We build electric motors for a large machine-tool maker, who reopens our prices every year.
For his next range he needs an AC servo motor for feed axes, run from the amplifier already in his cabinets.

1. Volume is 20,000 a year. Works cost is to be 240 euros at most, feedback included. He expects 3% off each year, so avoid materials whose price swings.
2. Torque is 6 N m at stall without limit of time and 18 N m peak. Output is 1.4 kW at 3,000 rpm.
3. The amplifier runs on 200 V three-phase, gives 10 A rms (30 A peak) and is set for eight poles. It must be told when the winding overheats.
4. Feedback is serial, 65,536 counts a turn, with the angle known at switch-on. Whole turns are kept on a 6 V battery while power is off.
5. Cogging is at most 0.12 N m peak to peak, and rotor inertia at most 0.003 kg m².
6. The machine has a 110 mm register, 7 mm deep, and four M8 threads on a 145 mm circle. The coupling takes a 19 h6 shaft without a key, ending 56 mm from the flange face, the last 41 mm plain.
7. Room is 300 mm behind the flange face, a 145 mm square across the body, and 115 mm from shaft axis to connector tops, unplugged. Mass is at most 16 kg.
8. The coupling loads the middle of the plain shaft with 700 N sideways, and 200 N along the axis either way. Bearings must last 15,000 h at 3,000 rpm.
9. It works in coolant spray (IP65), in rooms up to 40 °C, on a face that cools like a 300 mm square aluminium plate.
10. His cables fit MS3102A18-10P (power) and MS3102A20-29P (feedback) receptacles, both on top.
11. Our presses take strip up to 150 mm wide. We cannot hire more winders, so coils must go in by our inserting machine.

## Design

**What the amplifier and the coupling ask**

At 3,000 rpm (314 rad/s), 1.4 kW is 4.5 N m. The 6 N m at stall therefore sets the heating, and 10 A sets the torque constant: at least 0.6 N m/A with the motor hot. The voltage at full speed must stay well under 200 V.

The 700 N acts 35.5 mm in front of the flange face. It sizes the shaft and front bearing.

**Torque from cheap magnets**

Neodymium on the rotor's surface would make a shorter motor, but its price swings, and the price is reopened yearly. Ferrite is cheap and steady but weak. Laid on the surface, it offers each pole at most the pole pitch, π × 76.6 / 8 = 30 mm. Stood like spokes between the poles, two magnets 18 mm high feed each pole from both sides, 36 mm in all. Surface ferrite would need about a fifth more stack, so the spokes win.

Each of the eight poles hangs on the hub by a 0.8 mm bridge, thin enough to saturate and so leak little flux. At 3,000 rpm a pole and its share of magnets pull with about 0.9 kN on 0.8 × 120 = 96 mm², or 10 MPa.

The gap is 0.7 mm at the middle of a pole and 2 mm at its lips. With 24 teeth, cogging repeats every 15 degrees. Two rotor stacks set 7.5 degrees apart cancel most of it and leave the stator slots straight for inserting. One lamination serves both stacks: its poles stand 3.75 degrees off its tabs, and the rear stack is turned over.

**A winding the machine can insert**

Twelve slots with a coil round each tooth would shorten the coil ends, but such coils are not drawn in through the bore, and their winding factor is 0.87. With 24 slots, twelve single-layer coils span three slots each at a factor of 1, and suit an inserting machine.

Each coil has 23 turns of three 0.85 mm wires, four coils in series a phase. I estimate 0.63 N m/A hot and 0.77 cold. So 6 N m takes 6 / 0.63 = 9.5 A, and the voltage between lines reaches 0.77 / √3 × 314 = 140 V without load.

Polyester liners, wedges and a film between the two tiers of coil ends insulate the copper. A thermostat that opens at 140 °C sits on the rear coil end.

**A stack that is its own casing**

A 5 mm aluminium casing round the stack would still fit within 145 mm. It adds a casting to bore and shrink on, and a joint that the heat must cross. I leave it out: the painted laminations are the outside, an octagon 130 mm across flats, which leaves strip edge within 150 mm.

Four M6 bolts, 180 long, pull two A380 end brackets onto the 120 mm stack. At 5 N m each gives about 5 / (0.2 × 0.006) = 4.2 kN. At a friction of 0.1 and 60 mm radius, the four hold about 100 N m against the 18 N m peak. Four spring pins locate the brackets and earth the varnished sheets.

**Letting the rotor in from the rear**

If the rear bracket held the bearing itself, its rear would be closed, and the power leads would have to be threaded up the pedestal blind. Instead it has a 78 mm opening, which passes the 76.6 mm rotor, and a separate cast holder closes it. That costs one more casting. It lets the leads be threaded up the pedestal in sight, and the rotor comes out without parting the stack.

**Shaft, bearings and seal**

Bearing centres lie 14 and 188 mm behind the flange face. The front one carries 700 × 223.5 / 174 = 899 N, the rear one 199 N. A 6205 (14 kN) would last (14,000 / 899)³ million turns, about 21,000 h at 3,000 rpm, under that load alone. With 20 N of rotor weight, and 200 N pulling forward on top of the rear washer's 90 N, its equivalent load would be 0.56 × 919 + 1.85 × 290 = 1,050 N, and its life about 13,000 h, short of 15,000. So the front bearing is a 6305 (20.6 kN, same bore), which at about 1,100 N lasts (20,600 / 1,100)³ million turns, or about 36,000 h.

The front bearing locates the shaft, so heat does not push the coupling. Its aluminium seat grows about 0.04 mm more than the ring over 60 K, which uses up the 0.02 mm press, so a steel plate with four M3 clamps the ring. The 6204 at the rear floats against a 90 N wave washer.

The C45 shaft sees 700 × 20.5 = 14.4 N m at the 19 mm shoulder, or 21 MPa, and 23 MPa at the front bearing. Peak torque adds 13 MPa of shear in the 19 mm end. A nitrile seal runs at 3.8 m/s on a 24 mm diameter, which must still be specified as hardened.

**Feedback that ignores the stack's length**

A code disc straight on the motor shaft would save two bearings and a coupling. But the detector reads across 0.3 mm, and the stack's length alone varies by up to 0.25 mm. So the encoder has its own shaft in two 6800 bearings, driven by a moulded PPS cross with sprung tongues and 1.5 mm of float.

The glass disc carries tracks of 1,024, 1,023 and 992 lines. Their phase differences give the angle at standstill, and 64 steps to a line give 65,536 counts. A small magnet in the shaft's end lets two latches count turns on the battery.

**Tools that 20,000 a year pays for**

Brackets, bearing holder and encoder housing are die-cast, with up to 0.8 mm of stock where they are machined; in each, the bores that must run true are cut in one set-up. Both laminations come from progressive dies, 240 of each a motor. The red cap is moulded in PBT-GF30 and carries the feedback receptacle. Bearings, seal, magnets, screws, receptacles, wire and the encoder's electronic parts are bought.

**Leads, order of work and service**

1. The stack is bonded, pinned, lined, wound and varnished, and the brackets are bolted on.
2. Three phase leads and the earth lead rise through the hollow pedestal to the power receptacle, with slack for soldering.
3. The rotor is balanced, then magnetised, guided in from the rear and secured by a circlip. The seal follows.
4. Holder, cross, encoder and cap close the rear.

For service, four screws free the cap, whose wires let it come back 60 mm with the plug in.

**Verdicts**

- Volume: not shown. It takes 4.8 million of each lamination a year; our presses' and inserter's hours have to be worked out.
- Cost: not costed. Ferrite, the bare stack and the single rotor lamination serve it. Before release it must be costed against 240 euros and 3% off a year; its 1.5 kg of copper still swings in price.
- Stall torque: to be tested. The estimate is 9.5 A of the 10 A allowed.
- Peak torque: to be tested. With saturation, a 116 mm stack would give an estimated 17.6 N m hot at 30 A, about 2% short. The stack is therefore 120 mm long, which gives 17.6 × 120 / 116 = 18.2 N m. With 1% to spare on an estimate, a hot prototype must pull 18 N m at 30 A before that length is fixed.
- 1.4 kW at 3,000 rpm on 200 V: open. The winding's drop under load has to be added to the 140 V; if the amplifier can't supply the sum, turns and stack must change. Output to be tested.
- Eight poles: met.
- Overheating signal: to be tested. The thermostat reports through the encoder's board.
- Feedback: to be tested. The board's controller, memory and latches are not drawn.
- Cogging: estimated at 0.08 N m, to be tested.
- Inertia: met. The core gives 2.8 × (0.038² + 0.015²) / 2 = 0.00234, and with plates and shaft about 0.0027 of the 0.003 kg m² allowed.
- Machine face and shaft end: met, with a 110 h7 pilot 6 mm high, four 9 mm holes on 145 mm, and a 19 h6 end from 15 to 56 mm.
- Room: met, with 268 of 300 mm behind the face, 131.3 of 145 mm across the bolt bosses and 101.2 of 115 mm to the top dust cap.
- Mass: met, at 13 to 14 kg of 16.
- Shaft loads: met. Tripled for notches, the 19 mm end sees √(63² + 3 × 39²) = 92 MPa; C45 bears about 250 MPa in fatigue.
- Bearing life: not settled. Fatigue allows about 36,000 h at the front even if the 200 N always pulls forward, but the rear bearing's grease runs near 100 °C. Its life must be worked out, and a grease chosen that lasts 15,000 h.
- IP65: to be tested. Seal, gaskets, sealant and varnish all have to hold.
- 40 °C room: to be tested. I estimate the winding at up to 124 °C, and the encoder's seat at up to 101 °C, where its parts are rated for 105 °C. That margin is thin, leaves out the board's own heat, and stays open: the encoder needs a heat barrier on the bearing holder, or parts rated higher.
- Receptacles: met, MS3102A18-10P and MS3102A20-29P, both on top.
- Strip: met.
- Inserting machine: to be tested. The coils are laid out for it, but 69 wires of 0.85 mm must enter each slot through a 2.6 mm mouth.

design.py (build123d, millimetres) builds the pieces and their assembly, and ends with product, the parts list, where each made piece names the folder of its shop programs. Its other words: bodies: what moves as one, the first standing still; joins: how the copies of a body hold; joints: a tree, each at 0 in the pose drawn; cables: drawn only; order: each copy with the way it comes from, and how far; show: about six seconds of the product at work; stands: false if it is held, hung or bolted down; mounted: what a wall, door or bench holds; in_place: wound, tied or threaded where it sits; yearly: how many are made in a year; spec: the ratings, loads, sizes and flows of such a product; drives: what moves each axis; tools: tool points with their payload. Part 1 of 2:

FILE: design.py
"""AC servo motor, 130 mm frame: 6 N m, 3,000 rpm, eight poles, with a serial optical encoder."""
import math

from build123d import *

# Pieces are drawn about the shaft's axis, z, which points to the rear, with y up. Names that end in _Z are measured from the flange face.

# Die castings
STOCK = 0.8  # on faces that are machined
DRAFT, CORE_DRAFT = 0.7, 2  # outside and inside
WALL = 4.5
RIB = 3.5
LEAD_IN = 0.5

# Frame
FRAME, FRAME_CORNER = 130, 4  # octagon across flats, radius of its corners
FRONT_L, STACK_L, REAR_L, CAP_L = 33.5, 120, 50.5, 64
REAR_Z = FRONT_L + STACK_L
CAP_Z = REAR_Z + REAR_L
TIE_R, TIE_ANGLE, TIE_HOLE, TIE_BOSS, TIE_L, TIE_THREAD = 64, 22.5, 6.6, 6.5, 180, 30
CORNER_R, CORNER_ANGLE, CORNER_BOSS = 63, 67.5, 6  # spring pins and cap screws, in the four corners that the tie bolts leave free
PIN_D, PIN_L, PIN_WALL, PIN_SLOT = 6, 80, 0.75, 1  # two from each end, overlapping: they locate the brackets and earth every lamination
PIN_OUT, PIN_DEPTH, PIN_DRILL = 7, 8, 5.8
CORNER_CORE, FRONT_CORE_DEPTH = 5.6, 28  # the corner bosses are cored out

# Front bracket: IEC 60072 style flange, pilot 110 h7, four M8 on a 145 circle
FLANGE_T, FLANGE_FLAT = 7, 105
REBATE, REBATE_L, REBATE_R = 0.6, 3, 3.5  # a step along the front of the flange's four sides
PILOT_D, PILOT_H = 109.98, 6
MOUNT_R, MOUNT_HOLE, MOUNT_BOSS, MOUNT_H = 72.5, 9, 10.5, 12
MOUTH_D, MOUTH_DEPTH = 8, 17  # cored mouths of the tie bolts' threads
FRONT_CUP_R, FRONT_WEB_Z, FRONT_HUB_R, FRONT_HUB_Z, FRONT_LIP_D = 45, 10.5, 36, 25.5, 54
PANEL_Z = (12.5, 30)  # shallow panels in the eight faces
SLANT_PANEL, SLANT_STRIP, FLAT_PANEL, FLAT_BAND = (-56, -29), (-63, -59), (-22, 19), (-25, 18)  # from and to, across the slide that forms them

# Bearings: bore, outside, width, outside of the inner ring
FRONT_BEARING, FRONT_BEARING_Z = (25, 62, 17, 36.6), 5.5  # 6305-2RS C3
REAR_BEARING, REAR_BEARING_Z = (20, 47, 14, 28.6), 181  # 6204-2RS C3
ENCODER_BEARING = (10, 19, 5, 12.9)  # 6800
WAVE_OD, WAVE_ID, WAVE_T, WAVE_HIGH = 46.6, 39.2, 0.6, 2.2  # 3.3 high when free: 90 N
SHIM_OD, SHIM_ID, SHIM_T = 46.9, 37, 0.5  # DIN 988, chosen to set the wave washer's height
FRONT_SEAT_D = FRONT_BEARING[1] - 0.02  # N6
CLAMP_D, CLAMP_T, CLAMP_R, CLAMP_HOLE, CLAMP_RECESS_D, CLAMP_GAP = 75, 2.5, 34, 3.4, 76, 0.2  # the outer ring stands proud of its seat by the gap, so that the plate grips it
CLIP_25 = (1.2, 4.4, 3, 2, 23.9, 4.2)  # circlip: thickness, lug height, back width, plier hole, groove diameter, gap
GROOVE_PLAY = 0.1

SEAL_D, SEAL_OD, SEAL_W, SEAL_Z = 24, 80, 7, -5.8
TROUGH_AT, TROUGH_R, TROUGH_DEPTH = 31.5, 3, 1.5  # the round groove in its face
MARK_W, MARK_L, MARK_DEPTH, MARK_GAP, MARK_ANGLE, MARK_LINE = 1, 2.4, 0.4, 2.4, 8, 0.3
SEAL_MARKS = ((36.5, 10), (23.8, 6))  # radius and count of the pairs of ticks, each row on a fine ring

# Shaft: end 19 h6, journals k5
TIP_Z, SHOULDER_Z, JOURNAL_Z, SHAFT_END_Z = -56, -15, 2, 199.5
OUTPUT_D, K5, SHOULDER_FILLET = 18.99, 0.01, 0.8
COLLAR_D, SEAT_D, NECK_D, STUB_D = 36, 30, 25, 18  # the collar fills the space between the front bearing and the rotor
KEYWAY_W, KEYWAY_R, RELIEF_D, RELIEF_W = 6, 13, 29.4, 1.3  # two keyways, opposite each other for balance
TIP_HOLE, TIP_HOLE_DEPTH, TIP_HOLE_R, TIP_HOLE_ANGLE = 2.5, 4, 5.2, 127
CENTRE_D = 3.5  # 60 degree centre holes
REAR_CENTRE_D, CENTRE_DRILL, CENTRE_DEPTH = 11, 3, 10.5  # its cone runs on below the slot
DRIVE_SLOT, DRIVE_DEPTH = 4, 5.3  # the slots for the coupling cross

# Rotor
POLES, ROTOR_D, CROWN_R = 8, 76.6, 21  # each pole's face is crowned: the air gap grows from 0.7 at its middle to 2 at its lips
SKEW = 7.5  # between the two stacks: half a slot pitch, so that their cogging cancels
ROTOR_STACK_L, ROTOR_BORE, ROTOR_HUB_R = STACK_L / 2, SEAT_D + 0.03, 17
BRIDGE, POLE_ROOT, LIP_GAP, PUNCH_R = 0.8, 20, 7.5, 0.3  # each pole hangs on the hub by a bridge that saturates
TAB_W, TAB_R = KEYWAY_W - 0.1, KEYWAY_R + 0.4
MAGNET_T, MAGNET_H, MAGNET_L, MAGNET_OUT, MAGNET_BEVEL, BOND = 10, 18, ROTOR_STACK_L - 0.5, 35.2, 0.5, 0.1
PLATE_D, PLATE_T = 75, 4
BALANCE_HOLE, BALANCE_R = 8, 27.5  # eight holes in each plate take balancing putty
NUT_D, NUT_T, NUT_FACE, NUT_SLOT, NUT_PITCH = 45, 7, 38, (5, 2), 1.5  # DIN 981 KM6
UNDERCUT_D, UNDERCUT_W = 27.7, 2.5
ROTOR_PITCH = PLATE_T + ROTOR_STACK_L
ROTOR_Z = FRONT_L - 1.5 * PLATE_T
ROTOR_END_Z = ROTOR_Z + 2 * ROTOR_PITCH + PLATE_T
UNDERCUT_Z, SEAT_END_Z = ROTOR_END_Z - PLATE_T / 2, ROTOR_END_Z + NUT_T + 1.5

# Stator
SHEET, STATOR_BORE, SLOTS, TOOTH = 0.5, 78, 24, 4.8
LAMINATIONS, ROTOR_LAMINATIONS = round(STACK_L / SHEET), round(ROTOR_STACK_L / SHEET)  # nominal: each stack is pressed, gauged and brought within 0.25 of its length by a sheet more or less
SLOT_MOUTH, SLOT_TOP, SLOT_CENTRE = 2.6, 40.5, 50  # the last is the centre of its round bottom
SLOT_LEAN = 180 / SLOTS
SLOT_R = SLOT_CENTRE * math.sin(math.radians(SLOT_LEAN)) - TOOTH / 2
LINER_T, CUFF = 0.25, 3
WEDGE_T, WEDGE_LAP, WEDGE_BEND = 0.5, 3.5, 0.5  # the wedge is a channel whose legs lap inside the liner's
TURNS, STRANDS, WIRE_D = 23, 3, 0.85  # copper fills 49% of a lined slot
COIL_SPAN, COIL_END, COIL_T = 3 * 360 / SLOTS, 18, 12  # degrees from leg to leg, overhang, height of the bundle there
COIL_LEG = (14.5, 28)  # degrees from the coil's middle: 2 mm or more lie between two phases wherever no film does
INNER_TIER, OUTER_TIER = (41.2, 47.7), (47.95, 53.7)  # the ends are pressed to these radii, 3 mm clear of the brackets
SEPARATOR_W, SEPARATOR_GAP, BINDING_W, BINDING_T = COIL_END - CUFF + 1.5, 0.5, 15, 0.4  # the binding insulates the coil ends from the brackets
THERMOSTAT, THERMOSTAT_R = (6, 14, 4), 44
LEAD_D, LEAD_Z, LANES = 2.4, REAR_Z + 32.5, (52.5, 49.9, 47.3)  # thickness, height and radii of the power leads
LACING_W, LACING_T, LACING_ANGLES = 2.5, 0.4, (127.5, 187.5)

# Rear bracket; lengths from its joint with the stack
PARTING = 30.5  # the die's parting line runs round the body and up the pedestal
FLASH_W, FLASH_H = 0.8, 0.25
POCKET_W, POCKET_DEPTH = 11.4, 8  # for the tie bolts' heads
REAR_WALL, OPENING_D = 5, 78  # the rotor goes in through this opening
POWER_W, POWER_TOP, POWER_BORE, PLINTH_W, PLINTH_TOP = 35, 75.5, (28.5, 28.5), 39, 67
EARTH_AT, EARTH_SEAT, EARTH_TURN = (50, 0), 37, -90
TERMINAL_T, TERMINAL_L, LOCK_WASHER = 0.8, 11.8, (7.6, 4.1, 0.9)
GROMMET_AT, GROMMET_HOLE, GROMMET_T, GROMMET_BORE, GROMMET_OD, GROMMET_F = (-46.5, 0), 8, 3, 5, 11, 2
M4_THREAD, M4_DRILL, M3_THREAD, M3_DRILL = 9.5, 11, 7.5, 9.5  # depths of blind threads and their holes

# Rear bearing holder; lengths from the rear bracket's face
HOLDER_T, HOLDER_R, HOLDER_EAR_AT, HOLDER_HUB_R, HOLDER_RECESS = 5, 40.3, 45, 28.5, (16.5, 26)
HOLDER_PILOT_D, HOLDER_PILOT_H = OPENING_D - 0.03, 5.5
REAR_SEAT_D, SPIGOT_D = REAR_BEARING[1] + 0.02, 26
HOLDER_HUB = REAR_BEARING_Z - CAP_Z - 1
REAR_SEAT_END = REAR_BEARING_Z - CAP_Z + REAR_BEARING[2] + WAVE_HIGH + SHIM_T
ENCODER_Z = CAP_Z + HOLDER_T

# Cap; lengths from its joint with the rear bracket
CAP_FLANGE, CAP_FLANGE_T, CAP_BODY, CAP_WALL, CAP_DRAFT = 129.5, 4, 110.2, 2.5, 1
FLUTE_R, FLUTE_AT = 8, 61.5
CAP_BOSS, CAP_BOSS_H, CAP_SEAT, CAP_HOLE = 6.2, 9, 5.5, 4.5
CAP_PEG_D, CAP_PEG_H, CAP_PEG_R, CAP_PEG_HOLE = 4, 2.5, 61, 4.5
FEEDBACK_AT, FEEDBACK_W, FEEDBACK_HEAD, FEEDBACK_TOP, FEEDBACK_BORE = 27, 38, 65, 71.5, (30, 32)
NECK_R = 7.3  # the flutes run on through the pedestal's sides
INSERT_D, INSERT_L, INSERT_CORE = 4, 6, 16.5
GASKET_T, GASKET_GAP = 1, 0.8  # free and squeezed
CAP_GASKET_OD, CAP_GASKET_ID, CAP_GASKET_T, CAP_GASKET_GAP = 114.5, 105, 2, 1.35  # closed-cell foam, which takes only 250 N from the flange
LABEL = (60, 36, 0.2)

# MIL-DTL-5015 box receptacles: flange, square of its holes, thread, rear shell
SHELL_18, SHELL_20 = (35, 27, 28.6, 25), (38, 29.4, 31.75, 28.5)
SHELL_FLANGE_T, SHELL_H, SHELL_BACK, CUP_L, PIN_TOP = 3, 23.5, 7, 12, 19
SCREW_BOSS = 4
POWER_PIN_D, SIGNAL_PIN_D = 2.4, 1.6
POWER_TURN = 180  # insert 18-10 is lettered clockwise from its key; with the key to the rear, the earth lead is on D
DUST_CAP_H, DUST_CAP_WALL, DUST_CAP_SKIRT, DUST_CAP_LIP = 15, 1.4, 1, 2
DUST_CAP_PLAY, DUST_CAP_GRIP, DUST_CAP_RIBS, DUST_CAP_RIB_W = 0.2, 0.2, 6, 1.2  # only the ribs grip the thread, and not beside the lid

# Encoder; lengths from its mounting face
ENCODER_R, ENCODER_WALL, ENCODER_FLOOR = 29, 3, (10, 12.5)
EAR_R, EAR_AT, EAR_T, SPIGOT_H, ENCODER_HUB_H = 5, 34, 4, 4, 17.5
ENCODER_BEARING_AT, ENCODER_LIP_D, ENCODER_BORE, ENCODER_SPIGOT_D = 1, 16, ENCODER_BEARING[1] + 0.03, SPIGOT_D - 0.03
SPACER = (18.9, 16.5, 5)  # between the outer rings; a 10 N weight on the front inner ring preloads the pair while their adhesive cures
ENCODER_STOP = ENCODER_BEARING_AT + 2 * ENCODER_BEARING[2] + SPACER[2]
POST_AT, POST_R, POST_ANGLE, POST_THREAD, POST_DRILL = 25, 3.8, 90, 5.5, 7.5
DOWEL_D, DOWEL_L, DOWEL_DRILL, DOWEL_DEPTH, DOWEL_BOSS, DOWEL_ANGLES = 2, 6, 1.9, 4, 2.8, (30, 150)
DISC_D, DISC_BORE, DISC_T, DISC_AT, DISC_HUB_D = 40, 12, 1, 19.5, 22
DISC_PLAY = 0.2  # room to centre the tracks within 0.003 under a microscope, on the encoder's own bearings, before the disc is bonded
DETECTOR, READ_GAP = (6, 5, 1.7), 0.3
ENCODER_H = DISC_AT + DISC_T + READ_GAP + DETECTOR[2]
ENCODER_SHAFT_D, ENCODER_SHAFT_END, ENCODER_SHOULDER_D = 9.98, DISC_AT + 1.2, 12.5
TURN_MAGNET, TURN_POCKET = (6, 2.5), 6.05  # two latches on the board count its turns
LED_AT, LED_D, LED_FLANGE, LED_H, LED_HOLE = (0, -17.5), 4.7, (5.4, 0.4), 6.5, 4.75  # TO-46 can with a collimating lens
LED_PITCH, WIRE_HOLE_AT, WIRE_HOLE = 2.54, (0, -23.3), 3.8
CROSS_D, CROSS_T, CROSS_FLOAT = 24.5, 2.5, 1.5  # its rim centres it in the holder's bore; the float takes up the stack's length
TONGUE_L, TONGUE_H, TONGUE_STOCK, TONGUE_ROOT = 15, 5, 0.35, 0.2
TONGUE_SLIT, LEAF_T, BEAD_H, LEAF_BEND = 1.1, 0.8, 1.6, 0.04  # each tongue has a firm flank and a leaf, whose bead presses with about 10 N: no backlash, cold or hot
ENCODER_SHAFT_START = SHAFT_END_Z + CROSS_T + CROSS_FLOAT - ENCODER_Z
BOARD_T, BOARD_HOLE, LEAD_HOLE, DOWEL_HOLE = 1.6, 3.2, 1, 2.05
SIGNAL_SOCKET_AT, THERMAL_SOCKET_AT, SOCKET_PITCH, SOCKET_H, PLUG_TOP = (0, -12), (-20, 1), 2, 7.3, 9.3

AXIS_HEIGHT = TIE_R * math.cos(math.radians(TIE_ANGLE)) + TIE_BOSS
BASE = (Align.CENTER, Align.CENTER, Align.MIN)
HANG = (Align.CENTER, Align.CENTER, Align.MAX)


def tan(degrees):
    return math.tan(math.radians(degrees))


def polar(r, degrees):
    return r * math.cos(math.radians(degrees)), r * math.sin(math.radians(degrees))


def circle_of(r, count, start=0):
    return [polar(r, start + 360 * k / count) for k in range(count)]


def flipped(points):
    """As seen from the front."""
    return [(x, -y) for x, y in points]


def square_of(pitch):
    return circle_of(pitch / math.sqrt(2), 4, 45)


TIES, CORNERS, MOUNTS = circle_of(TIE_R, 4, TIE_ANGLE), circle_of(CORNER_R, 4, CORNER_ANGLE), circle_of(MOUNT_R, 4, 45)
FRONT_PINS, REAR_PINS = CORNERS[1::2], CORNERS[::2]
EARS, POSTS, CAP_PEGS = circle_of(EAR_AT, 4, 45), circle_of(POST_AT, 3, POST_ANGLE), circle_of(CAP_PEG_R, 2)
HOLDER_EARS, CLAMP_SCREWS, DOWELS = circle_of(HOLDER_EAR_AT, 4, 45), circle_of(CLAMP_R, 4), [polar(POST_AT, a) for a in DOWEL_ANGLES]
TIP_HOLES = circle_of(TIP_HOLE_R, 2, TIP_HOLE_ANGLE)
POWER_PINS = square_of(7.6)
SIGNAL_PINS = circle_of(10, 11, 90) + circle_of(5, 5, 90) + [(0, 0)]
LED_PADS = [(side * LED_PITCH / 2, WIRE_HOLE_AT[1]) for side in (-1, 1)]


def rearward(z):
    return Plane.XY.offset(z)


def forward(z):
    """A plane across the axis that looks to the front; its y points down."""
    return Plane((0, 0, z), x_dir=(1, 0, 0), z_dir=(0, 0, -1))


def upward(y, z):
    """A level plane on a pedestal."""
    return Plane((0, y, z), x_dir=(1, 0, 0), z_dir=(0, 1, 0))


def rounded_outline(points, plane=Plane.XY):
    """A polygon; a third number is the radius of that corner."""
    with BuildSketch(plane) as outline:
        with BuildLine():
            Polyline(*[p[:2] for p in points], close=True)
        make_face()
        for x, y, radius in (p for p in points if len(p) == 3):
            fillet(outline.vertices().sort_by_distance((x, y, 0))[0], radius)
    return outline.sketch


def half_section(points):
    """The outline, in radius and z, of a round feature."""
    return rounded_outline(points, Plane.XZ)


def octagon_corners(across, corner=FRAME_CORNER, flat=None):
    a, b = across / 2, (flat or across * tan(22.5)) / 2
    return [(x, y, corner) for x, y in [(a, -b), (a, b), (b, a), (-b, a), (-a, b), (-a, -b), (-b, -a), (b, -a)]]


def octagon(plane, across, corner=FRAME_CORNER, flat=None):
    return rounded_outline(octagon_corners(across, corner, flat), plane)


def rounds(plane, centres, radius):
    with BuildSketch(plane) as circles:
        with Locations(*centres):
            Circle(radius)
    return circles.sketch


def spokes(plane, inner, outer, width, count, start):
    with BuildSketch(plane) as bars:
        with PolarLocations((inner + outer) / 2, count, start):
            Rectangle(outer - inner, width)
    return bars.sketch


def ears(reach, root):
    """Four lugs on a casting's parting line, with their round ends at reach."""
    with BuildSketch(rearward(-STOCK)) as lugs:
        with PolarLocations(reach, 4, 45):
            Circle(EAR_R)
            Rectangle(reach - root, 2 * EAR_R, align=(Align.MAX, Align.CENTER))
    return lugs.sketch


def marks(plane, radius, count):
    """Pairs of ticks on a fine ring."""
    with BuildSketch(plane) as ticks:
        Circle(radius + MARK_LINE / 2)
        Circle(radius - MARK_LINE / 2, mode=Mode.SUBTRACT)
        with PolarLocations(radius, count, MARK_ANGLE):
            with Locations((0, -MARK_GAP / 2), (0, MARK_GAP / 2)):
                SlotOverall(MARK_L, MARK_W)
    return ticks.sketch


def tapped(centres, d, pitch, mouth, way, thread, drilled):
    """Blind threads along z as a solid: the thread at its major diameter, then the tap drill's hole and point."""
    core = (d - pitch) / 2
    section = [(0, 0), (d / 2, 0), (d / 2, thread), (core, thread), (core, drilled), (0, drilled + core * tan(20))]
    with BuildPart() as hole:
        revolve(half_section([(r, mouth + way * depth) for r, depth in section]), Axis.Z)
    return [Pos(x, y) * hole.part for x, y in centres]


def pin_holes(centres, mouth, way, d=PIN_D, drill=PIN_DRILL, depth=PIN_DEPTH):
    """Reamed holes for pins."""
    core = drill / 2
    section = [(0, 0), (d / 2 + 0.3, 0), (d / 2, 0.3), (d / 2, depth), (core, depth), (core, depth + 1), (0, depth + 1 + core * tan(20))]
    with BuildPart() as hole:
        revolve(half_section([(r, mouth + way * z) for r, z in section]), Axis.Z)
    return [Pos(x, y) * hole.part for x, y in centres]


# ---------------------------------------------------------------- brackets

def front_room():
    """The hollow for the front coil ends, with its hub, bosses and ribs."""
    top, floor = FRONT_L + STOCK, WALL
    with BuildPart() as room:
        extrude(octagon(forward(top), FRAME - 2 * WALL), amount=top - floor, taper=CORE_DRAFT)
        fillet(room.edges().group_by(Axis.Z)[0], 1.5)
        trough = [(FRONT_CUP_R, floor), (FRONT_CUP_R + 0.4, WALL - PILOT_H - STOCK, 1.5), (PILOT_D / 2 - WALL, WALL - PILOT_H - STOCK, 1.5), (PILOT_D / 2 - WALL + 0.4, floor)]
        revolve(half_section(trough), Axis.Z)
        hub = [(0, floor), (FRONT_CUP_R, floor), (FRONT_CUP_R - 0.4, FRONT_WEB_Z, 1), (FRONT_HUB_R + 0.7, FRONT_WEB_Z, 1.5), (FRONT_HUB_R, FRONT_HUB_Z, 1), (0, FRONT_HUB_Z)]
        revolve(half_section(hub), Axis.Z, mode=Mode.SUBTRACT)
        extrude(rounds(rearward(floor), CLAMP_SCREWS, 4.75), amount=FRONT_HUB_Z - 2.5 - floor, taper=3, mode=Mode.SUBTRACT)
        extrude(rounds(rearward(floor), TIES, TIE_BOSS + 0.5), amount=top - floor, taper=1.5, mode=Mode.SUBTRACT)
        extrude(rounds(rearward(floor), CORNERS, CORNER_BOSS + 0.5), amount=top - floor, taper=1.5, mode=Mode.SUBTRACT)
        extrude(spokes(rearward(-PILOT_H), FRONT_CUP_R - 3, TIE_R, RIB + 1, 8, TIE_ANGLE), amount=PILOT_H + FRONT_WEB_Z - 1.5, taper=3, mode=Mode.SUBTRACT)
    return room.part


def front_panels(across, from_z, to_z, depth):
    """One shallow panel, as the slide that draws along +x forms it, and its copies for the other three slides."""
    with BuildPart() as panel:
        with BuildSketch(Plane.YZ.offset(FRAME / 6)):
            with Locations((sum(across) / 2, (from_z + to_z) / 2)):
                RectangleRounded(across[1] - across[0], to_z - from_z, 1.5)
        extrude(amount=FRAME / 2)
        extrude(octagon(rearward(-STOCK), FRAME - 2 * depth), amount=FRONT_L, taper=DRAFT, mode=Mode.SUBTRACT)
    return [panel.part.rotate(Axis.Z, 90 * k) for k in range(4)]


def front_casting():
    face = rearward(-STOCK)
    with BuildPart() as casting:
        extrude(octagon(face, FRAME, 1.5, FLANGE_FLAT), amount=FLANGE_T + STOCK, taper=DRAFT)
        extrude(octagon(face, FRAME), amount=FRONT_L + 2 * STOCK, taper=DRAFT)
        extrude(rounds(face, TIES, TIE_BOSS), amount=FLANGE_T + STOCK, taper=DRAFT)
        for x, y in MOUNTS:
            with BuildPart():
                extrude(rounds(face, [(x, y)], MOUNT_BOSS), amount=MOUNT_H + STOCK, taper=CORE_DRAFT)
                fillet(edges().sort_by(Axis.Z)[-1], 1.5)
        extrude(rounds(forward(-STOCK), [(0, 0)], PILOT_D / 2 + STOCK), amount=PILOT_H, taper=CORE_DRAFT)
        add(front_room(), mode=Mode.SUBTRACT)
        seal, recess, seat, lip = (size / 2 - 0.3 for size in (SEAL_OD, CLAMP_RECESS_D, FRONT_SEAT_D, FRONT_LIP_D))
        ledge, floor, stop = (z - 0.5 for z in (SEAL_Z + SEAL_W, FRONT_BEARING_Z + CLAMP_GAP, FRONT_BEARING_Z + FRONT_BEARING[2]))
        bore = [(0, -PILOT_H - STOCK), (seal, -PILOT_H - STOCK), (seal - 0.3, ledge, 0.6), (recess, ledge), (recess - 0.2, floor, 0.6), (seat, floor), (seat - 0.45, stop, 0.6), (lip, stop), (lip - 0.2, FRONT_HUB_Z), (0, FRONT_HUB_Z)]
        revolve(half_section(bore), Axis.Z, mode=Mode.SUBTRACT)
        extrude(rounds(rearward(floor), CLAMP_SCREWS, 1.2), amount=M3_DRILL, taper=1.5, mode=Mode.SUBTRACT)
        extrude(rounds(face, TIES, MOUTH_D / 2), amount=MOUTH_DEPTH + STOCK, taper=CORE_DRAFT, mode=Mode.SUBTRACT)
        extrude(rounds(forward(FRONT_L + STOCK), flipped(TIES), 2.35), amount=FRONT_L + STOCK - MOUTH_DEPTH, taper=CORE_DRAFT, mode=Mode.SUBTRACT)
        extrude(rounds(face, MOUNTS, MOUNT_HOLE / 2 - 0.3), amount=MOUNT_H + STOCK, taper=CORE_DRAFT, mode=Mode.SUBTRACT)
        extrude(rounds(forward(FRONT_L + STOCK), flipped(CORNERS), CORNER_CORE / 2), amount=FRONT_CORE_DEPTH + STOCK, taper=1.3, mode=Mode.SUBTRACT)
        add(front_panels(SLANT_PANEL, *PANEL_Z, 0.8), mode=Mode.SUBTRACT)
        add(front_panels(SLANT_STRIP, *PANEL_Z, 0.4), mode=Mode.SUBTRACT)
        add(front_panels(FLAT_PANEL, PANEL_Z[0] + 4, PANEL_Z[1], 0.3), mode=Mode.SUBTRACT)
        add(front_panels(FLAT_BAND, FLANGE_T + 0.5, PANEL_Z[0], 0.5), mode=Mode.SUBTRACT)
    return casting.part


def front_bore():
    """Radius and z of the seal's seat, the clamp plate's recess and the bearing's seat."""
    seal, recess, seat, lip = (size / 2 for size in (SEAL_OD, CLAMP_RECESS_D, FRONT_SEAT_D, FRONT_LIP_D))
    ledge, floor, stop = SEAL_Z + SEAL_W, FRONT_BEARING_Z + CLAMP_GAP, FRONT_BEARING_Z + FRONT_BEARING[2]
    return [(seal + LEAD_IN, -PILOT_H), (seal, LEAD_IN - PILOT_H), (seal, ledge), (recess, ledge), (recess, floor), (seat + LEAD_IN, floor), (seat, floor + LEAD_IN), (seat, stop), (lip, stop), (lip, FRONT_HUB_Z + 1)]


def flange_rebate():
    """What is milled off the flange's sides; it runs out on the tie bolts' bosses."""
    edge = FRAME / 2 - REBATE
    with BuildSketch() as kept:
        Rectangle(2 * edge, 2 * edge)
        with Locations(*TIES):
            Circle(TIE_BOSS)
        fillet([v for v in kept.vertices() if abs(max(abs(v.X), abs(v.Y)) - edge) < 0.001 and min(abs(v.X), abs(v.Y)) < TIE_R], REBATE_R)
    with BuildSketch() as rebate:
        Rectangle(FRAME + 4, FRAME + 4)
        add(kept.sketch, mode=Mode.SUBTRACT)
    return rebate.sketch


def make_front_bracket():
    pilot = PILOT_D / 2
    turned = [(0, -10), (FRAME, -10), (FRAME, 0), (pilot, 0), (pilot, LEAD_IN - PILOT_H), (pilot - LEAD_IN, -PILOT_H), *front_bore(), (0, FRONT_HUB_Z + 1)]
    with BuildPart() as bracket:
        add(front_casting())
        revolve(half_section(turned), Axis.Z, mode=Mode.SUBTRACT)
        extrude(flange_rebate(), amount=REBATE_L, dir=(0, 0, 1), mode=Mode.SUBTRACT)
        add(tapped(CLAMP_SCREWS, 3, 0.5, FRONT_BEARING_Z + CLAMP_GAP, 1, M3_THREAD + 1, M3_DRILL + 1), mode=Mode.SUBTRACT)
        split(bisect_by=rearward(FRONT_L), keep=Keep.BOTTOM)
        extrude(rounds(Plane.XY, MOUNTS, MOUNT_HOLE / 2), amount=MOUNT_H, mode=Mode.SUBTRACT)
        extrude(rounds(rearward(MOUTH_DEPTH), TIES, 3), amount=FRONT_L, mode=Mode.SUBTRACT)  # M6
        add(pin_holes(FRONT_PINS, FRONT_L, -1), mode=Mode.SUBTRACT)
    return bracket.part


def make_clamp_plate():
    """It clamps the front bearing's outer ring against its shoulder, behind the seal."""
    with BuildPart() as plate:
        Cylinder(CLAMP_D / 2, CLAMP_T, align=BASE)
        Hole(FRONT_LIP_D / 2)
        with Locations(*CLAMP_SCREWS):
            Hole(CLAMP_HOLE / 2)
    return plate.part


def rear_room():
    """The hollow for the rear coil ends and the leads, with its bosses and ribs."""
    floor = REAR_L - REAR_WALL
    with BuildPart() as room:
        extrude(octagon(rearward(-STOCK), FRAME - 2 * WALL), amount=floor + STOCK, taper=1.4)
        fillet(room.edges().group_by(Axis.Z)[-1], 1)
        extrude(rounds(forward(floor), flipped(TIES), TIE_BOSS + 0.5), amount=floor + STOCK, taper=1.4, mode=Mode.SUBTRACT)
        extrude(rounds(forward(floor), flipped(TIES), POCKET_W / 2 + 3), amount=POCKET_DEPTH, taper=3, mode=Mode.SUBTRACT)
        extrude(rounds(forward(floor), flipped(CORNERS), CORNER_BOSS + 0.8), amount=floor + STOCK, taper=1.4, mode=Mode.SUBTRACT)
        extrude(rounds(forward(floor), HOLDER_EARS, 4.8), amount=9, taper=3, mode=Mode.SUBTRACT)
        extrude(rounds(forward(floor), [EARTH_AT], 5), amount=floor - EARTH_SEAT, taper=3, mode=Mode.SUBTRACT)
        extrude(spokes(forward(floor), HOLDER_EAR_AT, FRAME / 2, RIB, 4, 45), amount=7, taper=3, mode=Mode.SUBTRACT)
        extrude(rounds(rearward(floor), [GROMMET_AT], GROMMET_OD / 2), amount=REAR_WALL - GROMMET_T, taper=5)
    return room.part


def pedestal_outline(plane, width, corner):
    """A rounded square that is widest on the parting line."""
    a, b = width / 2, width / 2 * (1 - tan(1))
    return rounded_outline([(a, 0), (b, a, corner), (-b, a, corner), (-a, 0), (-b, -a, corner), (b, -a, corner)], plane)


def pedestal_bore(top, z, size, shell, depth, draft):
    """The way down through a pedestal, between the bosses of the receptacle's screws."""
    with BuildPart() as bore:
        with BuildSketch(Plane((0, top, z), x_dir=(1, 0, 0), z_dir=(0, -1, 0))) as mouth:
            Rectangle(*size)
            with Locations(*square_of(shell[1])):
                Circle(SCREW_BOSS, mode=Mode.SUBTRACT)
            fillet(mouth.vertices(), 1)
        extrude(amount=depth, taper=draft)
    return bore.part


def power_cores():
    """What the slide above the power pedestal forms: the bore and the leads of four threads."""
    top = POWER_TOP + STOCK
    with BuildPart() as leads:
        extrude(rounds(upward(top, PARTING), square_of(SHELL_18[1]), 1.25), amount=-M3_DRILL - STOCK, taper=1.5)
    return [pedestal_bore(top, PARTING, POWER_BORE, SHELL_18, 18, 1.5), *leads.solids()]


def rear_casting():
    end = REAR_L + STOCK
    with BuildPart() as casting:
        extrude(octagon(forward(PARTING), FRAME), amount=PARTING + STOCK, taper=DRAFT)
        extrude(octagon(rearward(PARTING), FRAME), amount=end - PARTING, taper=DRAFT)
        extrude(octagon(rearward(PARTING), FRAME + 2 * FLASH_H), amount=FLASH_W / 2, both=True)
        foot = FRAME / 2 - 2
        with BuildPart():
            extrude(pedestal_outline(upward(foot, PARTING), PLINTH_W, 4.5), amount=PLINTH_TOP - foot)
            fillet(edges().group_by(Axis.Y)[-1], 1.6)
        extrude(pedestal_outline(upward(foot, PARTING), POWER_W, 3), amount=POWER_TOP + STOCK - foot)
        with Locations(upward(foot, PARTING)):  # the parting line runs on up the pedestal
            Box(POWER_W + 2 * FLASH_H, FLASH_W, POWER_TOP + STOCK - foot, align=BASE)
        add(rear_room(), mode=Mode.SUBTRACT)
        add(power_cores(), mode=Mode.SUBTRACT)
        extrude(rounds(rearward(REAR_L - REAR_WALL), [(0, 0)], OPENING_D / 2 - 0.3), amount=REAR_WALL + STOCK, taper=CORE_DRAFT, mode=Mode.SUBTRACT)
        with BuildSketch(rearward(REAR_L - POCKET_DEPTH)) as pockets:
            with PolarLocations(TIE_R + 5, 4, TIE_ANGLE):
                SlotCenterToCenter(10, POCKET_W)
        extrude(amount=POCKET_DEPTH + STOCK, taper=-CORE_DRAFT, mode=Mode.SUBTRACT)
        extrude(rounds(rearward(-STOCK), TIES, TIE_HOLE / 2 - 0.25), amount=end, taper=1, mode=Mode.SUBTRACT)
        extrude(rounds(rearward(-STOCK), CORNERS, CORNER_CORE / 2), amount=end - M4_DRILL, taper=1.1, mode=Mode.SUBTRACT)
        extrude(rounds(forward(end), flipped(CORNERS + HOLDER_EARS), 1.6), amount=M4_DRILL + STOCK, taper=1.5, mode=Mode.SUBTRACT)
        extrude(rounds(rearward(EARTH_SEAT), [EARTH_AT], 1.6), amount=M4_DRILL, taper=1.5, mode=Mode.SUBTRACT)
        extrude(rounds(forward(end), [GROMMET_AT], GROMMET_HOLE / 2 + 0.1), amount=REAR_WALL, taper=1.5, mode=Mode.SUBTRACT)
    return casting.part


def make_rear_bracket():
    r = OPENING_D / 2
    bored = [(0, REAR_L - REAR_WALL), (r, REAR_L - REAR_WALL), (r, REAR_L - LEAD_IN), (r + LEAD_IN, REAR_L), (0, REAR_L)]
    top = upward(POWER_TOP, PARTING)
    with BuildPart() as bracket:
        add(rear_casting())
        split(bisect_by=Plane.XY, keep=Keep.TOP)
        split(bisect_by=rearward(REAR_L), keep=Keep.BOTTOM)
        split(bisect_by=top, keep=Keep.BOTTOM)
        revolve(half_section(bored), Axis.Z, mode=Mode.SUBTRACT)
        extrude(rounds(Plane.XY, TIES, TIE_HOLE / 2), amount=REAR_L, mode=Mode.SUBTRACT)
        add(pin_holes(REAR_PINS, 0, 1), mode=Mode.SUBTRACT)
        add(tapped(CORNERS + HOLDER_EARS, 4, 0.7, REAR_L, -1, M4_THREAD, M4_DRILL), mode=Mode.SUBTRACT)
        extrude(rounds(rearward(EARTH_SEAT), [EARTH_AT], 2), amount=REAR_L, mode=Mode.SUBTRACT)  # M4, inside the cap's gasket
        add([top * hole for hole in tapped(square_of(SHELL_18[1]), 3, 0.5, 0, -1, M3_THREAD, M3_DRILL)], mode=Mode.SUBTRACT)
        with Locations(forward(REAR_L)), Locations(*CAP_PEGS):
            Cylinder(CAP_PEG_HOLE / 2, CAP_PEG_H + 0.5, align=BASE, mode=Mode.SUBTRACT)
    return bracket.part


def holder_casting():
    top, (near, far) = HOLDER_T + STOCK, HOLDER_RECESS
    seat, spigot, pilot = REAR_SEAT_D / 2 - 0.3, SPIGOT_D / 2 - 0.3, HOLDER_PILOT_D / 2 + 0.3
    section = [(seat, HOLDER_HUB), (HOLDER_HUB_R, HOLDER_HUB, 1), (HOLDER_HUB_R + 0.8, 0, 1), (pilot - WALL, 0, 1), (pilot - WALL + 0.4, -HOLDER_PILOT_H), (pilot, -HOLDER_PILOT_H), (pilot + 0.2, -STOCK),
               (HOLDER_R, -STOCK), (HOLDER_R - 0.25, top), (far, top), (far - 0.5, REAR_SEAT_END + WALL, 1), (near + 0.5, REAR_SEAT_END + WALL, 1), (near, top),
               (spigot - 0.5, top), (spigot, REAR_SEAT_END - 0.5), (seat - 0.5, REAR_SEAT_END - 0.5, 0.6)]
    with BuildPart() as casting:
        revolve(half_section(section), Axis.Z)
        extrude(ears(HOLDER_EAR_AT, HOLDER_R - 2), amount=top + STOCK, taper=CORE_DRAFT)
        extrude(spokes(forward(1), HOLDER_HUB_R - 1, pilot - 1.5, 8.5, 4, 45), amount=HOLDER_PILOT_H + 1, taper=3)
        extrude(rounds(rearward(-STOCK), HOLDER_EARS, CAP_HOLE / 2 + 0.25), amount=top + STOCK, taper=2.5, mode=Mode.SUBTRACT)
        extrude(rounds(forward(top), EARS, 1.6), amount=top + HOLDER_PILOT_H, taper=1.5, mode=Mode.SUBTRACT)
    return casting.part


def holder_bore():
    """Radius and z of the rear bearing's seat and of the encoder's pilot bore."""
    seat, spigot = REAR_SEAT_D / 2, SPIGOT_D / 2
    return [(seat + LEAD_IN, HOLDER_HUB), (seat, HOLDER_HUB + LEAD_IN), (seat, REAR_SEAT_END), (spigot, REAR_SEAT_END), (spigot, HOLDER_T - LEAD_IN), (spigot + LEAD_IN, HOLDER_T)]


def make_bearing_holder():
    """Piloted and screwed to the rear bracket: it closes the rotor's way in, and carries the rear bearing and the encoder."""
    pilot = HOLDER_PILOT_D / 2
    turned = [(pilot - LEAD_IN, -HOLDER_PILOT_H), (FRAME / 2, -HOLDER_PILOT_H), (FRAME / 2, 0), (pilot, 0), (pilot, LEAD_IN - HOLDER_PILOT_H)]
    with BuildPart() as holder:
        add(holder_casting())
        split(bisect_by=rearward(HOLDER_T), keep=Keep.BOTTOM)
        revolve(half_section(turned), Axis.Z, mode=Mode.SUBTRACT)
        revolve(half_section([(0, HOLDER_HUB), *holder_bore(), (0, HOLDER_T)]), Axis.Z, mode=Mode.SUBTRACT)
        extrude(rounds(forward(HOLDER_T), EARS, 2), amount=HOLDER_T + HOLDER_PILOT_H, mode=Mode.SUBTRACT)  # M4
    return holder.part



def slot_half_width(x, inset=0):
    """Half the width of the slot on +x, between parallel teeth."""
    return x * tan(SLOT_LEAN) - (TOOTH / 2 + inset) / math.cos(math.radians(SLOT_LEAN))


def slot_section(top, inset):
    """A slot from top outward, smaller all round by inset."""
    r = SLOT_R - inset
    x, y = polar(r, 90 + SLOT_LEAN)
    with BuildSketch() as section:
        with BuildLine():
            Polyline((SLOT_CENTRE + x, y), (top, slot_half_width(top, inset)), (top, -slot_half_width(top, inset)), (SLOT_CENTRE + x, -y))
            ThreePointArc((SLOT_CENTRE + x, -y), (SLOT_CENTRE + r, 0), (SLOT_CENTRE + x, y))
        make_face()
    return section.sketch


def make_lamination():
    slot = slot_section(SLOT_TOP, 0)
    with BuildPart() as lamination:
        with BuildSketch():
            add(octagon(Plane.XY, FRAME))
            Circle(STATOR_BORE / 2, mode=Mode.SUBTRACT)
            with PolarLocations(0, SLOTS):
                add(slot, mode=Mode.SUBTRACT)
            with PolarLocations(STATOR_BORE / 2, SLOTS):
                Rectangle(4, SLOT_MOUTH, mode=Mode.SUBTRACT)
            with Locations(*TIES):
                Circle(TIE_HOLE / 2, mode=Mode.SUBTRACT)
            with Locations(*CORNERS):
                Circle(PIN_D / 2, mode=Mode.SUBTRACT)
        extrude(amount=SHEET)
    return lamination.part


def make_slot_liner():
    """Its legs run up to the tooth tips."""
    with BuildPart() as liner:
        with BuildSketch():
            add(slot_section(SLOT_TOP, 0))
            add(slot_section(SLOT_TOP - 1, LINER_T), mode=Mode.SUBTRACT)
        extrude(amount=STACK_L + 2 * CUFF)
    return liner.part


def wedge_outline(inset):
    """The outside of the wedge, which lies on the tooth tips and the liner, or with inset its inside."""
    top, end, bend = SLOT_TOP + inset, SLOT_TOP + WEDGE_LAP, WEDGE_BEND + WEDGE_T - inset
    near, far = slot_half_width(top, LINER_T + inset), slot_half_width(end, LINER_T + inset)
    return rounded_outline([(end, far), (top, near, bend), (top, -near, bend), (end, -far)])


def make_slot_wedge():
    with BuildPart() as wedge:
        with BuildSketch():
            add(wedge_outline(0))
            add(wedge_outline(WEDGE_T), mode=Mode.SUBTRACT)
        extrude(amount=STACK_L + 2 * CUFF)
    return wedge.part


def coil(tier):
    """The turns are drawn as their bundle, which bends into its tier as it leaves the cuffs; z = 0 is the middle of the stack."""
    inner, outer = tier
    top, root = STACK_L / 2 + COIL_END, STACK_L / 2 + CUFF

    def arch(x):
        narrow, wide = (x * tan(angle) for angle in COIL_LEG)
        corners = [(-wide, root - 1), (-wide, top + 1, 9), (wide, top + 1, 9), (wide, root - 1), (narrow, root - 1), (narrow, top - COIL_T, 2), (-narrow, top - COIL_T, 2), (-narrow, root - 1)]
        return rounded_outline(corners, Plane.YZ.offset(x))

    with BuildPart() as head:
        revolve(half_section([(inner, root), (outer, root), (outer, top, 1.5), (inner, top, 1.5)]), Axis.Z)
        loft([arch(ROTOR_D / 2 - 5), arch(FRAME / 2)], ruled=True, mode=Mode.INTERSECT)
    with BuildSketch() as side:
        add(slot_section(SLOT_TOP + WEDGE_LAP, LINER_T))
        add(wedge_outline(WEDGE_T))
    with BuildPart() as bundle:
        with BuildSketch():
            with Locations(Rot(Z=-COIL_SPAN / 2), Rot(Z=COIL_SPAN / 2)):
                add(side.sketch)
        extrude(amount=root, both=True)
        add([head.part, head.part.mirror(Plane.XY)])
    return bundle.part


def make_inner_coil():
    return coil(INNER_TIER)


def make_outer_coil():
    return coil(OUTER_TIER)


def make_phase_separator():
    """A strip of film between the two tiers of coil ends, from the cuffs to above their heads."""
    with BuildPart() as separator:
        with BuildSketch():
            Circle(OUTER_TIER[0])
            Circle(INNER_TIER[1], mode=Mode.SUBTRACT)
            Rectangle(FRAME, SEPARATOR_GAP, align=(Align.MIN, Align.CENTER), mode=Mode.SUBTRACT)
        extrude(amount=SEPARATOR_W)
    return separator.part


def ring(outside, inside, height):
    with BuildPart() as part:
        Cylinder(outside / 2, height, align=BASE)
        Hole(inside / 2)
    return part.part


def make_binding():
    return ring(2 * (OUTER_TIER[1] + BINDING_T), 2 * OUTER_TIER[1], BINDING_W)


def make_lacing():
    """A turn of tape round the rear coil ends and the phase leads, which holds these clear of the rotor; z = 0 is the end of the stack."""
    inner, outer, top = INNER_TIER[0] - 0.05, OUTER_TIER[1] + BINDING_T, LEAD_Z - REAR_Z + LEAD_D / 2

    def loop(grow):
        bend = 0.1 + grow
        corners = [(inner - grow, CUFF - grow, bend), (outer + grow, CUFF - grow, bend), (outer + grow, top + grow, 1 + bend), (LANES[-1] - LEAD_D / 2 - grow, top + grow, 1 + bend), (inner - grow, COIL_END + 9, 1 + bend)]
        return half_section(corners)

    with BuildPart() as lacing:
        extrude(loop(LACING_T), amount=LACING_W / 2, both=True)
        extrude(loop(0), amount=LACING_W / 2, both=True, mode=Mode.SUBTRACT)
    return lacing.part


def make_thermostat():
    with BuildPart() as case:
        Box(*THERMOSTAT, align=BASE)
        fillet(case.edges().filter_by(Axis.Y), 1)
    return case.part


# ---------------------------------------------------------------- rotor

def shaft_section():
    """Radius and z along the shaft, from its tip to its rear end."""
    out, seal, front, seat, collar = OUTPUT_D / 2, SEAL_D / 2, (FRONT_BEARING[0] + K5) / 2, SEAT_D / 2, COLLAR_D / 2
    neck, rear, stub = NECK_D / 2, (REAR_BEARING[0] + K5) / 2, STUB_D / 2
    clip, stop, free = FRONT_BEARING_Z - CLIP_25[0] - GROOVE_PLAY, FRONT_BEARING_Z + FRONT_BEARING[2], REAR_BEARING_Z + REAR_BEARING[2]
    undercut, thread = UNDERCUT_D / 2, UNDERCUT_Z + UNDERCUT_W
    return [(out - 0.8, TIP_Z), (out, TIP_Z + 0.8), (out, SHOULDER_Z, SHOULDER_FILLET), (seal - 0.6, SHOULDER_Z), (seal, SHOULDER_Z + 1.5), (seal, JOURNAL_Z - 1), (front, JOURNAL_Z),
            (front, clip), (CLIP_25[4] / 2, clip), (CLIP_25[4] / 2, FRONT_BEARING_Z), (front, FRONT_BEARING_Z), (front, stop),
            (collar - LEAD_IN, stop), (collar, stop + LEAD_IN), (collar, ROTOR_Z), (RELIEF_D / 2, ROTOR_Z),
            (RELIEF_D / 2, ROTOR_Z + RELIEF_W), (seat, ROTOR_Z + RELIEF_W), (seat, UNDERCUT_Z), (undercut, UNDERCUT_Z),
            (undercut, thread), (seat, thread), (seat, SEAT_END_Z - 1), (seat - 1, SEAT_END_Z), (neck, SEAT_END_Z), (neck, REAR_BEARING_Z), (rear, REAR_BEARING_Z),
            (rear, free), (stub, free + 1), (stub, SHAFT_END_Z - LEAD_IN), (stub - LEAD_IN, SHAFT_END_Z)]


def drive_slot(plane):
    """The slot for the coupling cross, with its lead-ins; the plane's origin is the middle of its mouth, and its y points out of the shaft."""
    a = DRIVE_SLOT / 2
    with BuildPart() as slot:
        extrude(rounded_outline([(-a - LEAD_IN, 0), (-a, -LEAD_IN), (-a, -DRIVE_DEPTH), (a, -DRIVE_DEPTH), (a, -LEAD_IN), (a + LEAD_IN, 0)], plane), amount=STUB_D, both=True)
    return slot.part


def make_shaft():
    sink, drill = CENTRE_D / 2 / tan(30), CENTRE_DRILL / 2
    rear_centre = [(REAR_CENTRE_D / 2, SHAFT_END_Z), (drill, SHAFT_END_Z - (REAR_CENTRE_D / 2 - drill) / tan(30)), (drill, SHAFT_END_Z - CENTRE_DEPTH), (0, SHAFT_END_Z - CENTRE_DEPTH - drill * tan(20))]
    with BuildPart() as shaft:
        revolve(half_section([(0, TIP_Z + sink), (CENTRE_D / 2, TIP_Z), *shaft_section(), *rear_centre]), Axis.Z)
        start = ROTOR_Z + PLATE_T
        for side in (1, -1):  # for the laminations' tabs
            with BuildSketch(upward(side * KEYWAY_R, (start + SEAT_END_Z) / 2)):
                SlotCenterToCenter(SEAT_END_Z - start, KEYWAY_W, rotation=90)
            extrude(amount=side * COLLAR_D, mode=Mode.SUBTRACT)
        add(drive_slot(Plane((0, 0, SHAFT_END_Z), x_dir=(0, 1, 0), z_dir=(1, 0, 0))), mode=Mode.SUBTRACT)
        extrude(rounds(rearward(TIP_Z), TIP_HOLES, TIP_HOLE / 2), amount=TIP_HOLE_DEPTH, mode=Mode.SUBTRACT)
    return shaft.part


def make_rotor_plate():
    """Non-magnetic: one between the stacks, and one at each end for balancing."""
    with BuildPart() as plate:
        Cylinder(PLATE_D / 2, PLATE_T, align=BASE)
        Hole(ROTOR_BORE / 2)
        with PolarLocations(BALANCE_R, POLES):
            Hole(BALANCE_HOLE / 2)
    return plate.part


def crowned_poles():
    """The rotor's outline, with a pole on +x."""
    with BuildSketch() as outline:
        Circle(MAGNET_OUT)
        with PolarLocations(ROTOR_D / 2 - CROWN_R, POLES):
            Circle(CROWN_R)
    return outline.sketch


def magnet_pocket():
    """On +x, between two poles: from the hub, along their bridges and flanks, and out between their lips."""
    c, s = polar(1, 180 / POLES)
    flank, lip, neck = MAGNET_T / 2 + BOND, MAGNET_OUT + BOND, BRIDGE / 2
    half = [*[(r * c + neck * s, r * s - neck * c) for r in (SEAT_D / 2, POLE_ROOT)], ((POLE_ROOT - flank * s) / c, flank), (lip, flank), (lip, LIP_GAP / 2), (ROTOR_D / 2 + 1, LIP_GAP / 2)]
    with BuildSketch() as pocket:
        add(rounded_outline(flipped(half) + half[::-1]))
        Circle(ROTOR_HUB_R, mode=Mode.SUBTRACT)
        fillet(pocket.vertices(), PUNCH_R)
    return pocket.sketch


def keyed_bore():
    with BuildSketch() as bore:
        Circle(ROTOR_BORE / 2)
        with PolarLocations(TAB_R, 2, 90):
            Rectangle(TAB_W, TAB_W, align=(Align.MIN, Align.CENTER), mode=Mode.SUBTRACT)
        fillet([v for v in bore.vertices() if abs(abs(v.Y) - TAB_R) < 0.001], PUNCH_R)
    return bore.sketch


def make_rotor_lamination():
    """Its poles stand half the skew off its tabs, so that a stack which is turned over stands the whole skew off the other."""
    outline, pocket, bore = crowned_poles(), magnet_pocket(), keyed_bore()
    with BuildPart() as lamination:
        with BuildSketch():
            add(outline, rotation=SKEW / 2)
            with PolarLocations(0, POLES, SKEW / 2 + 180 / POLES):
                add(pocket, mode=Mode.SUBTRACT)
            add(bore, mode=Mode.SUBTRACT)
        extrude(amount=SHEET)
    return lamination.part


def make_magnet():
    """A spoke on +x, magnetised through its thickness; like poles face each other."""
    with BuildPart() as magnet:
        with Locations((MAGNET_OUT - MAGNET_H / 2, 0, 0)):
            Box(MAGNET_H, MAGNET_T, MAGNET_L)
        chamfer(magnet.edges(), MAGNET_BEVEL)
    return magnet.part


def make_rotor_nut():
    """DIN 981."""
    with BuildPart() as nut:
        revolve(half_section([(SEAT_D / 2, 0), (NUT_FACE / 2, 0), (NUT_D / 2, 2), (NUT_D / 2, NUT_T), (SEAT_D / 2, NUT_T)]), Axis.Z)
        extrude(spokes(Plane.XY, NUT_D / 2 - NUT_SLOT[1], NUT_D, NUT_SLOT[0], 4, 45), amount=NUT_T, mode=Mode.SUBTRACT)
    return nut.part


# ---------------------------------------------------------------- cap

def fluted(plane, inset):
    """The cap's octagon with a flute down each corner."""
    with BuildSketch(plane) as outline:
        RegularPolygon(CAP_BODY / 2 - inset, 8, major_radius=False, rotation=22.5)
        with PolarLocations(FLUTE_AT, 8, 22.5):
            Circle(FLUTE_R + inset, mode=Mode.SUBTRACT)
        fillet(outline.vertices(), 2.2)
    return outline.sketch

def cap_pedestal():
    """Its foot draws to the rear with the cap; its head is formed by a slide from above."""
    a, foot = FEEDBACK_W / 2, CAP_BODY / 2 - 8
    b = a - FEEDBACK_W * tan(0.6)
    with BuildPart() as pedestal:
        extrude(rounded_outline([(a, a), (-a, a), (-b, -a, 2), (b, -a, 2)], upward(foot, FEEDBACK_AT)), amount=FEEDBACK_HEAD - foot, dir=(0, 1, 0))
        with Locations(*[(*polar(TIE_R, 90 + side * TIE_ANGLE), CAP_BOSS_H) for side in (-1, 1)]):
            Cone(NECK_R, NECK_R + 0.6, CAP_L - CAP_BOSS_H, align=BASE, mode=Mode.SUBTRACT)
        with BuildSketch(upward(FEEDBACK_HEAD, FEEDBACK_AT)):
            RectangleRounded(FEEDBACK_W + 0.2, FEEDBACK_W + 0.2, 3)
        extrude(amount=FEEDBACK_TOP - FEEDBACK_HEAD, taper=CAP_DRAFT)
        with BuildSketch(rearward(1)):  # tied to the flange
            with Locations((0, foot)):
                Rectangle(FEEDBACK_W + 0.6, CAP_FLANGE / 2 - 0.3 - foot, align=(Align.CENTER, Align.MIN))
        extrude(amount=CAP_BOSS_H - 1, taper=CAP_DRAFT)
    return pedestal.part


def cap_bore():
    return pedestal_bore(FEEDBACK_TOP, FEEDBACK_AT, FEEDBACK_BORE, SHELL_20, 23, 0.7)


def make_cap():
    top = upward(FEEDBACK_TOP, FEEDBACK_AT)
    with BuildPart() as cap:
        extrude(fluted(rearward(CAP_FLANGE_T), 0), amount=CAP_L - CAP_FLANGE_T, taper=CAP_DRAFT)
        fillet(cap.edges().group_by(Axis.Z)[-1], 0.8)
        extrude(octagon(Plane.XY, CAP_FLANGE), amount=CAP_FLANGE_T, taper=CAP_DRAFT)
        for x, y in circle_of(CORNER_R, 8, TIE_ANGLE):
            with BuildPart():
                extrude(rounds(rearward(1), [(x, y)], CAP_BOSS), amount=CAP_BOSS_H - 1, taper=CAP_DRAFT)
                fillet(edges().sort_by(Axis.Z)[-1], 1)
        add(cap_pedestal())
        with BuildPart(mode=Mode.SUBTRACT):
            extrude(fluted(Plane.XY, CAP_WALL), amount=CAP_L - CAP_WALL, taper=CAP_DRAFT)
            fillet(edges().group_by(Axis.Z)[-1], 0.8)
        Cylinder(CAP_GASKET_OD / 2 + 0.5, CAP_GASKET_GAP, align=BASE, mode=Mode.SUBTRACT)
        extrude(rounds(Plane.XY, circle_of(CORNER_R, 4, TIE_ANGLE), 3.8), amount=CAP_BOSS_H - CAP_WALL, taper=CAP_DRAFT, mode=Mode.SUBTRACT)  # cored out
        extrude(rounds(Plane.XY, CORNERS, CAP_HOLE / 2 + 0.1), amount=CAP_SEAT, taper=0.6, mode=Mode.SUBTRACT)
        extrude(rounds(rearward(CAP_SEAT), CORNERS, 3.9), amount=CAP_BOSS_H - CAP_SEAT, taper=-CAP_DRAFT, mode=Mode.SUBTRACT)
        extrude(rounds(forward(0), CAP_PEGS, CAP_PEG_D / 2), amount=CAP_PEG_H, taper=3)
        add(cap_bore(), mode=Mode.SUBTRACT)
        with Locations(top), Locations(*square_of(SHELL_20[1])):
            Cylinder(INSERT_D / 2, INSERT_L + 1.5, align=HANG, mode=Mode.SUBTRACT)
        with Locations(top), Locations(*square_of(SHELL_20[1] - 0.9)):  # cored on below the inserts
            Cone(1.1, 1.3, INSERT_CORE, align=HANG, mode=Mode.SUBTRACT)
        with BuildSketch(Plane((0, CAP_FLANGE / 2, CAP_FLANGE_T + 1.6), x_dir=(1, 0, 0), z_dir=(0, -1, 0))):  # cored out
            RectangleRounded(FEEDBACK_W - 6, 4.4, 1.5)
        extrude(amount=9, taper=1.5, mode=Mode.SUBTRACT)
        with BuildSketch(rearward(CAP_L)):  # for the label
            RectangleRounded(LABEL[0] + 1, LABEL[1] + 1, 2.5)
        extrude(amount=-0.3, mode=Mode.SUBTRACT)
    return cap.part


def make_cap_gasket():
    return ring(CAP_GASKET_OD, CAP_GASKET_ID, CAP_GASKET_T)


def make_rating_label():
    with BuildPart() as label:
        with BuildSketch():
            RectangleRounded(*LABEL[:2], 2)
        extrude(amount=LABEL[2])
    return label.part


def dust_cap(shell):
    """Pushed over the receptacle's thread; z = 0 lies on the shell's rim."""
    crest, rim = shell[2] / 2, DUST_CAP_WALL - DUST_CAP_H
    bore, grip = crest + DUST_CAP_PLAY, crest - DUST_CAP_GRIP
    out = bore + DUST_CAP_SKIRT
    section = [(0, 0), (bore - 0.13, 0), (bore, rim + 1), (bore + 0.3, rim), (out, rim), (out + 0.13, -1.2), (out + DUST_CAP_LIP, 0.5), (out + DUST_CAP_LIP, DUST_CAP_WALL), (0, DUST_CAP_WALL)]
    with BuildPart() as ribs:
        revolve(half_section([(crest, 0), (crest, -3.5), (grip, -6.5), (grip + 0.04, rim + 2.5), (bore + 0.1, rim + 1), (bore + 0.1, 0)]), Axis.Z)
        extrude(spokes(forward(0), crest - 2, out + 1, DUST_CAP_RIB_W, DUST_CAP_RIBS, 0), amount=-rim, taper=0.6, mode=Mode.INTERSECT)
    with BuildPart() as cap:
        revolve(half_section(section), Axis.Z)
        add(ribs.part)
    return cap.part


def make_power_dust_cap():
    return dust_cap(SHELL_18)


def make_feedback_dust_cap():
    return dust_cap(SHELL_20)


# ---------------------------------------------------------------- encoder

def encoder_casting():
    (low, high), top, stop = ENCODER_FLOOR, ENCODER_H + STOCK, ENCODER_STOP - 0.5
    hub, inside, bore, lip = SPIGOT_D / 2 + 0.4, ENCODER_R - ENCODER_WALL, ENCODER_BEARING[1] / 2 - 0.3, ENCODER_LIP_D / 2
    section = [(bore, -SPIGOT_H - STOCK), (hub, -SPIGOT_H - STOCK), (hub + 0.6, low, 0.8), (inside - 0.4, low, 0.8), (inside + 0.1, -STOCK), (ENCODER_R + 0.4, -STOCK), (ENCODER_R, top),
               (inside + 0.1, top), (inside - 0.4, high, 0.8), (hub, high, 0.8), (hub - 0.4, ENCODER_HUB_H), (lip - 0.1, ENCODER_HUB_H), (lip, stop), (bore - 0.55, stop)]
    with BuildPart() as casting:
        revolve(half_section(section), Axis.Z)
        extrude(ears(EAR_AT, inside + 1), amount=EAR_T + STOCK, taper=CORE_DRAFT)
        extrude(rounds(rearward(high - 1), POSTS, POST_R), amount=top - high + 1, taper=3)
        extrude(rounds(rearward(high - 1), DOWELS, DOWEL_BOSS), amount=top - high + 1, taper=3)
        extrude(rounds(rearward(-STOCK), EARS, CAP_HOLE / 2 + 0.2), amount=EAR_T + STOCK, taper=2.5, mode=Mode.SUBTRACT)
        extrude(rounds(rearward(low - 1), [WIRE_HOLE_AT], WIRE_HOLE / 2 + 0.1), amount=high - low + 2, taper=3, mode=Mode.SUBTRACT)
    return casting.part


def make_encoder_housing():
    spigot, bore = ENCODER_SPIGOT_D / 2, ENCODER_BORE / 2
    turned = [(0, -10), (FRAME / 2, -10), (FRAME / 2, 0), (spigot, 0), (spigot, LEAD_IN - SPIGOT_H), (spigot - LEAD_IN, -SPIGOT_H), (bore + LEAD_IN, -SPIGOT_H), (bore, LEAD_IN - SPIGOT_H), (bore, ENCODER_STOP), (0, ENCODER_STOP)]
    with BuildPart() as housing:
        add(encoder_casting())
        revolve(half_section(turned), Axis.Z, mode=Mode.SUBTRACT)
        split(bisect_by=rearward(ENCODER_H), keep=Keep.BOTTOM)
        add(tapped(POSTS, 3, 0.5, ENCODER_H, -1, POST_THREAD, POST_DRILL), mode=Mode.SUBTRACT)
        add(pin_holes(DOWELS, ENCODER_H, -1, DOWEL_D, DOWEL_DRILL, DOWEL_DEPTH), mode=Mode.SUBTRACT)
        extrude(rounds(Plane.XY, [LED_AT], LED_HOLE / 2), amount=ENCODER_H, mode=Mode.SUBTRACT)
    return housing.part


def make_dowel():
    """ISO 2338."""
    with BuildPart() as dowel:
        Cylinder(DOWEL_D / 2, DOWEL_L, align=BASE)
        chamfer(dowel.edges().filter_by(GeomType.CIRCLE), 0.2)
    return dowel.part


def encoder_shaft_section():
    r, shoulder, hub, pilot = ENCODER_SHAFT_D / 2, ENCODER_SHOULDER_D / 2, DISC_HUB_D / 2, DISC_BORE / 2 - DISC_PLAY
    return [(r - LEAD_IN, ENCODER_SHAFT_START), (r, ENCODER_SHAFT_START + LEAD_IN), (r, ENCODER_STOP), (shoulder, ENCODER_STOP), (shoulder, ENCODER_HUB_H + 0.5), (hub, ENCODER_HUB_H + 0.5), (hub, DISC_AT),
            (pilot, DISC_AT), (pilot, ENCODER_SHAFT_END - 0.3), (pilot - 0.3, ENCODER_SHAFT_END)]


def make_encoder_shaft():
    with BuildPart() as shaft:
        revolve(half_section([(0, ENCODER_SHAFT_START), *encoder_shaft_section(), (0, ENCODER_SHAFT_END)]), Axis.Z)
        add(drive_slot(Plane((0, 0, ENCODER_SHAFT_START), x_dir=(1, 0, 0), z_dir=(0, 1, 0))), mode=Mode.SUBTRACT)
        with Locations((0, 0, ENCODER_SHAFT_END)):
            Cylinder(TURN_POCKET / 2, TURN_MAGNET[1], align=HANG, mode=Mode.SUBTRACT)
    return shaft.part


def make_turn_magnet():
    with BuildPart() as magnet:
        Cylinder(TURN_MAGNET[0] / 2, TURN_MAGNET[1], align=HANG)
        chamfer(magnet.edges().filter_by(GeomType.CIRCLE), 0.15)
    return magnet.part


def both_sides(shape):
    """A feature of the cross's rear face, and its like on the front face, square to it."""
    return [shape, shape.rotate(Axis((0, 0, 0), (1, 1, 0)), 180)]
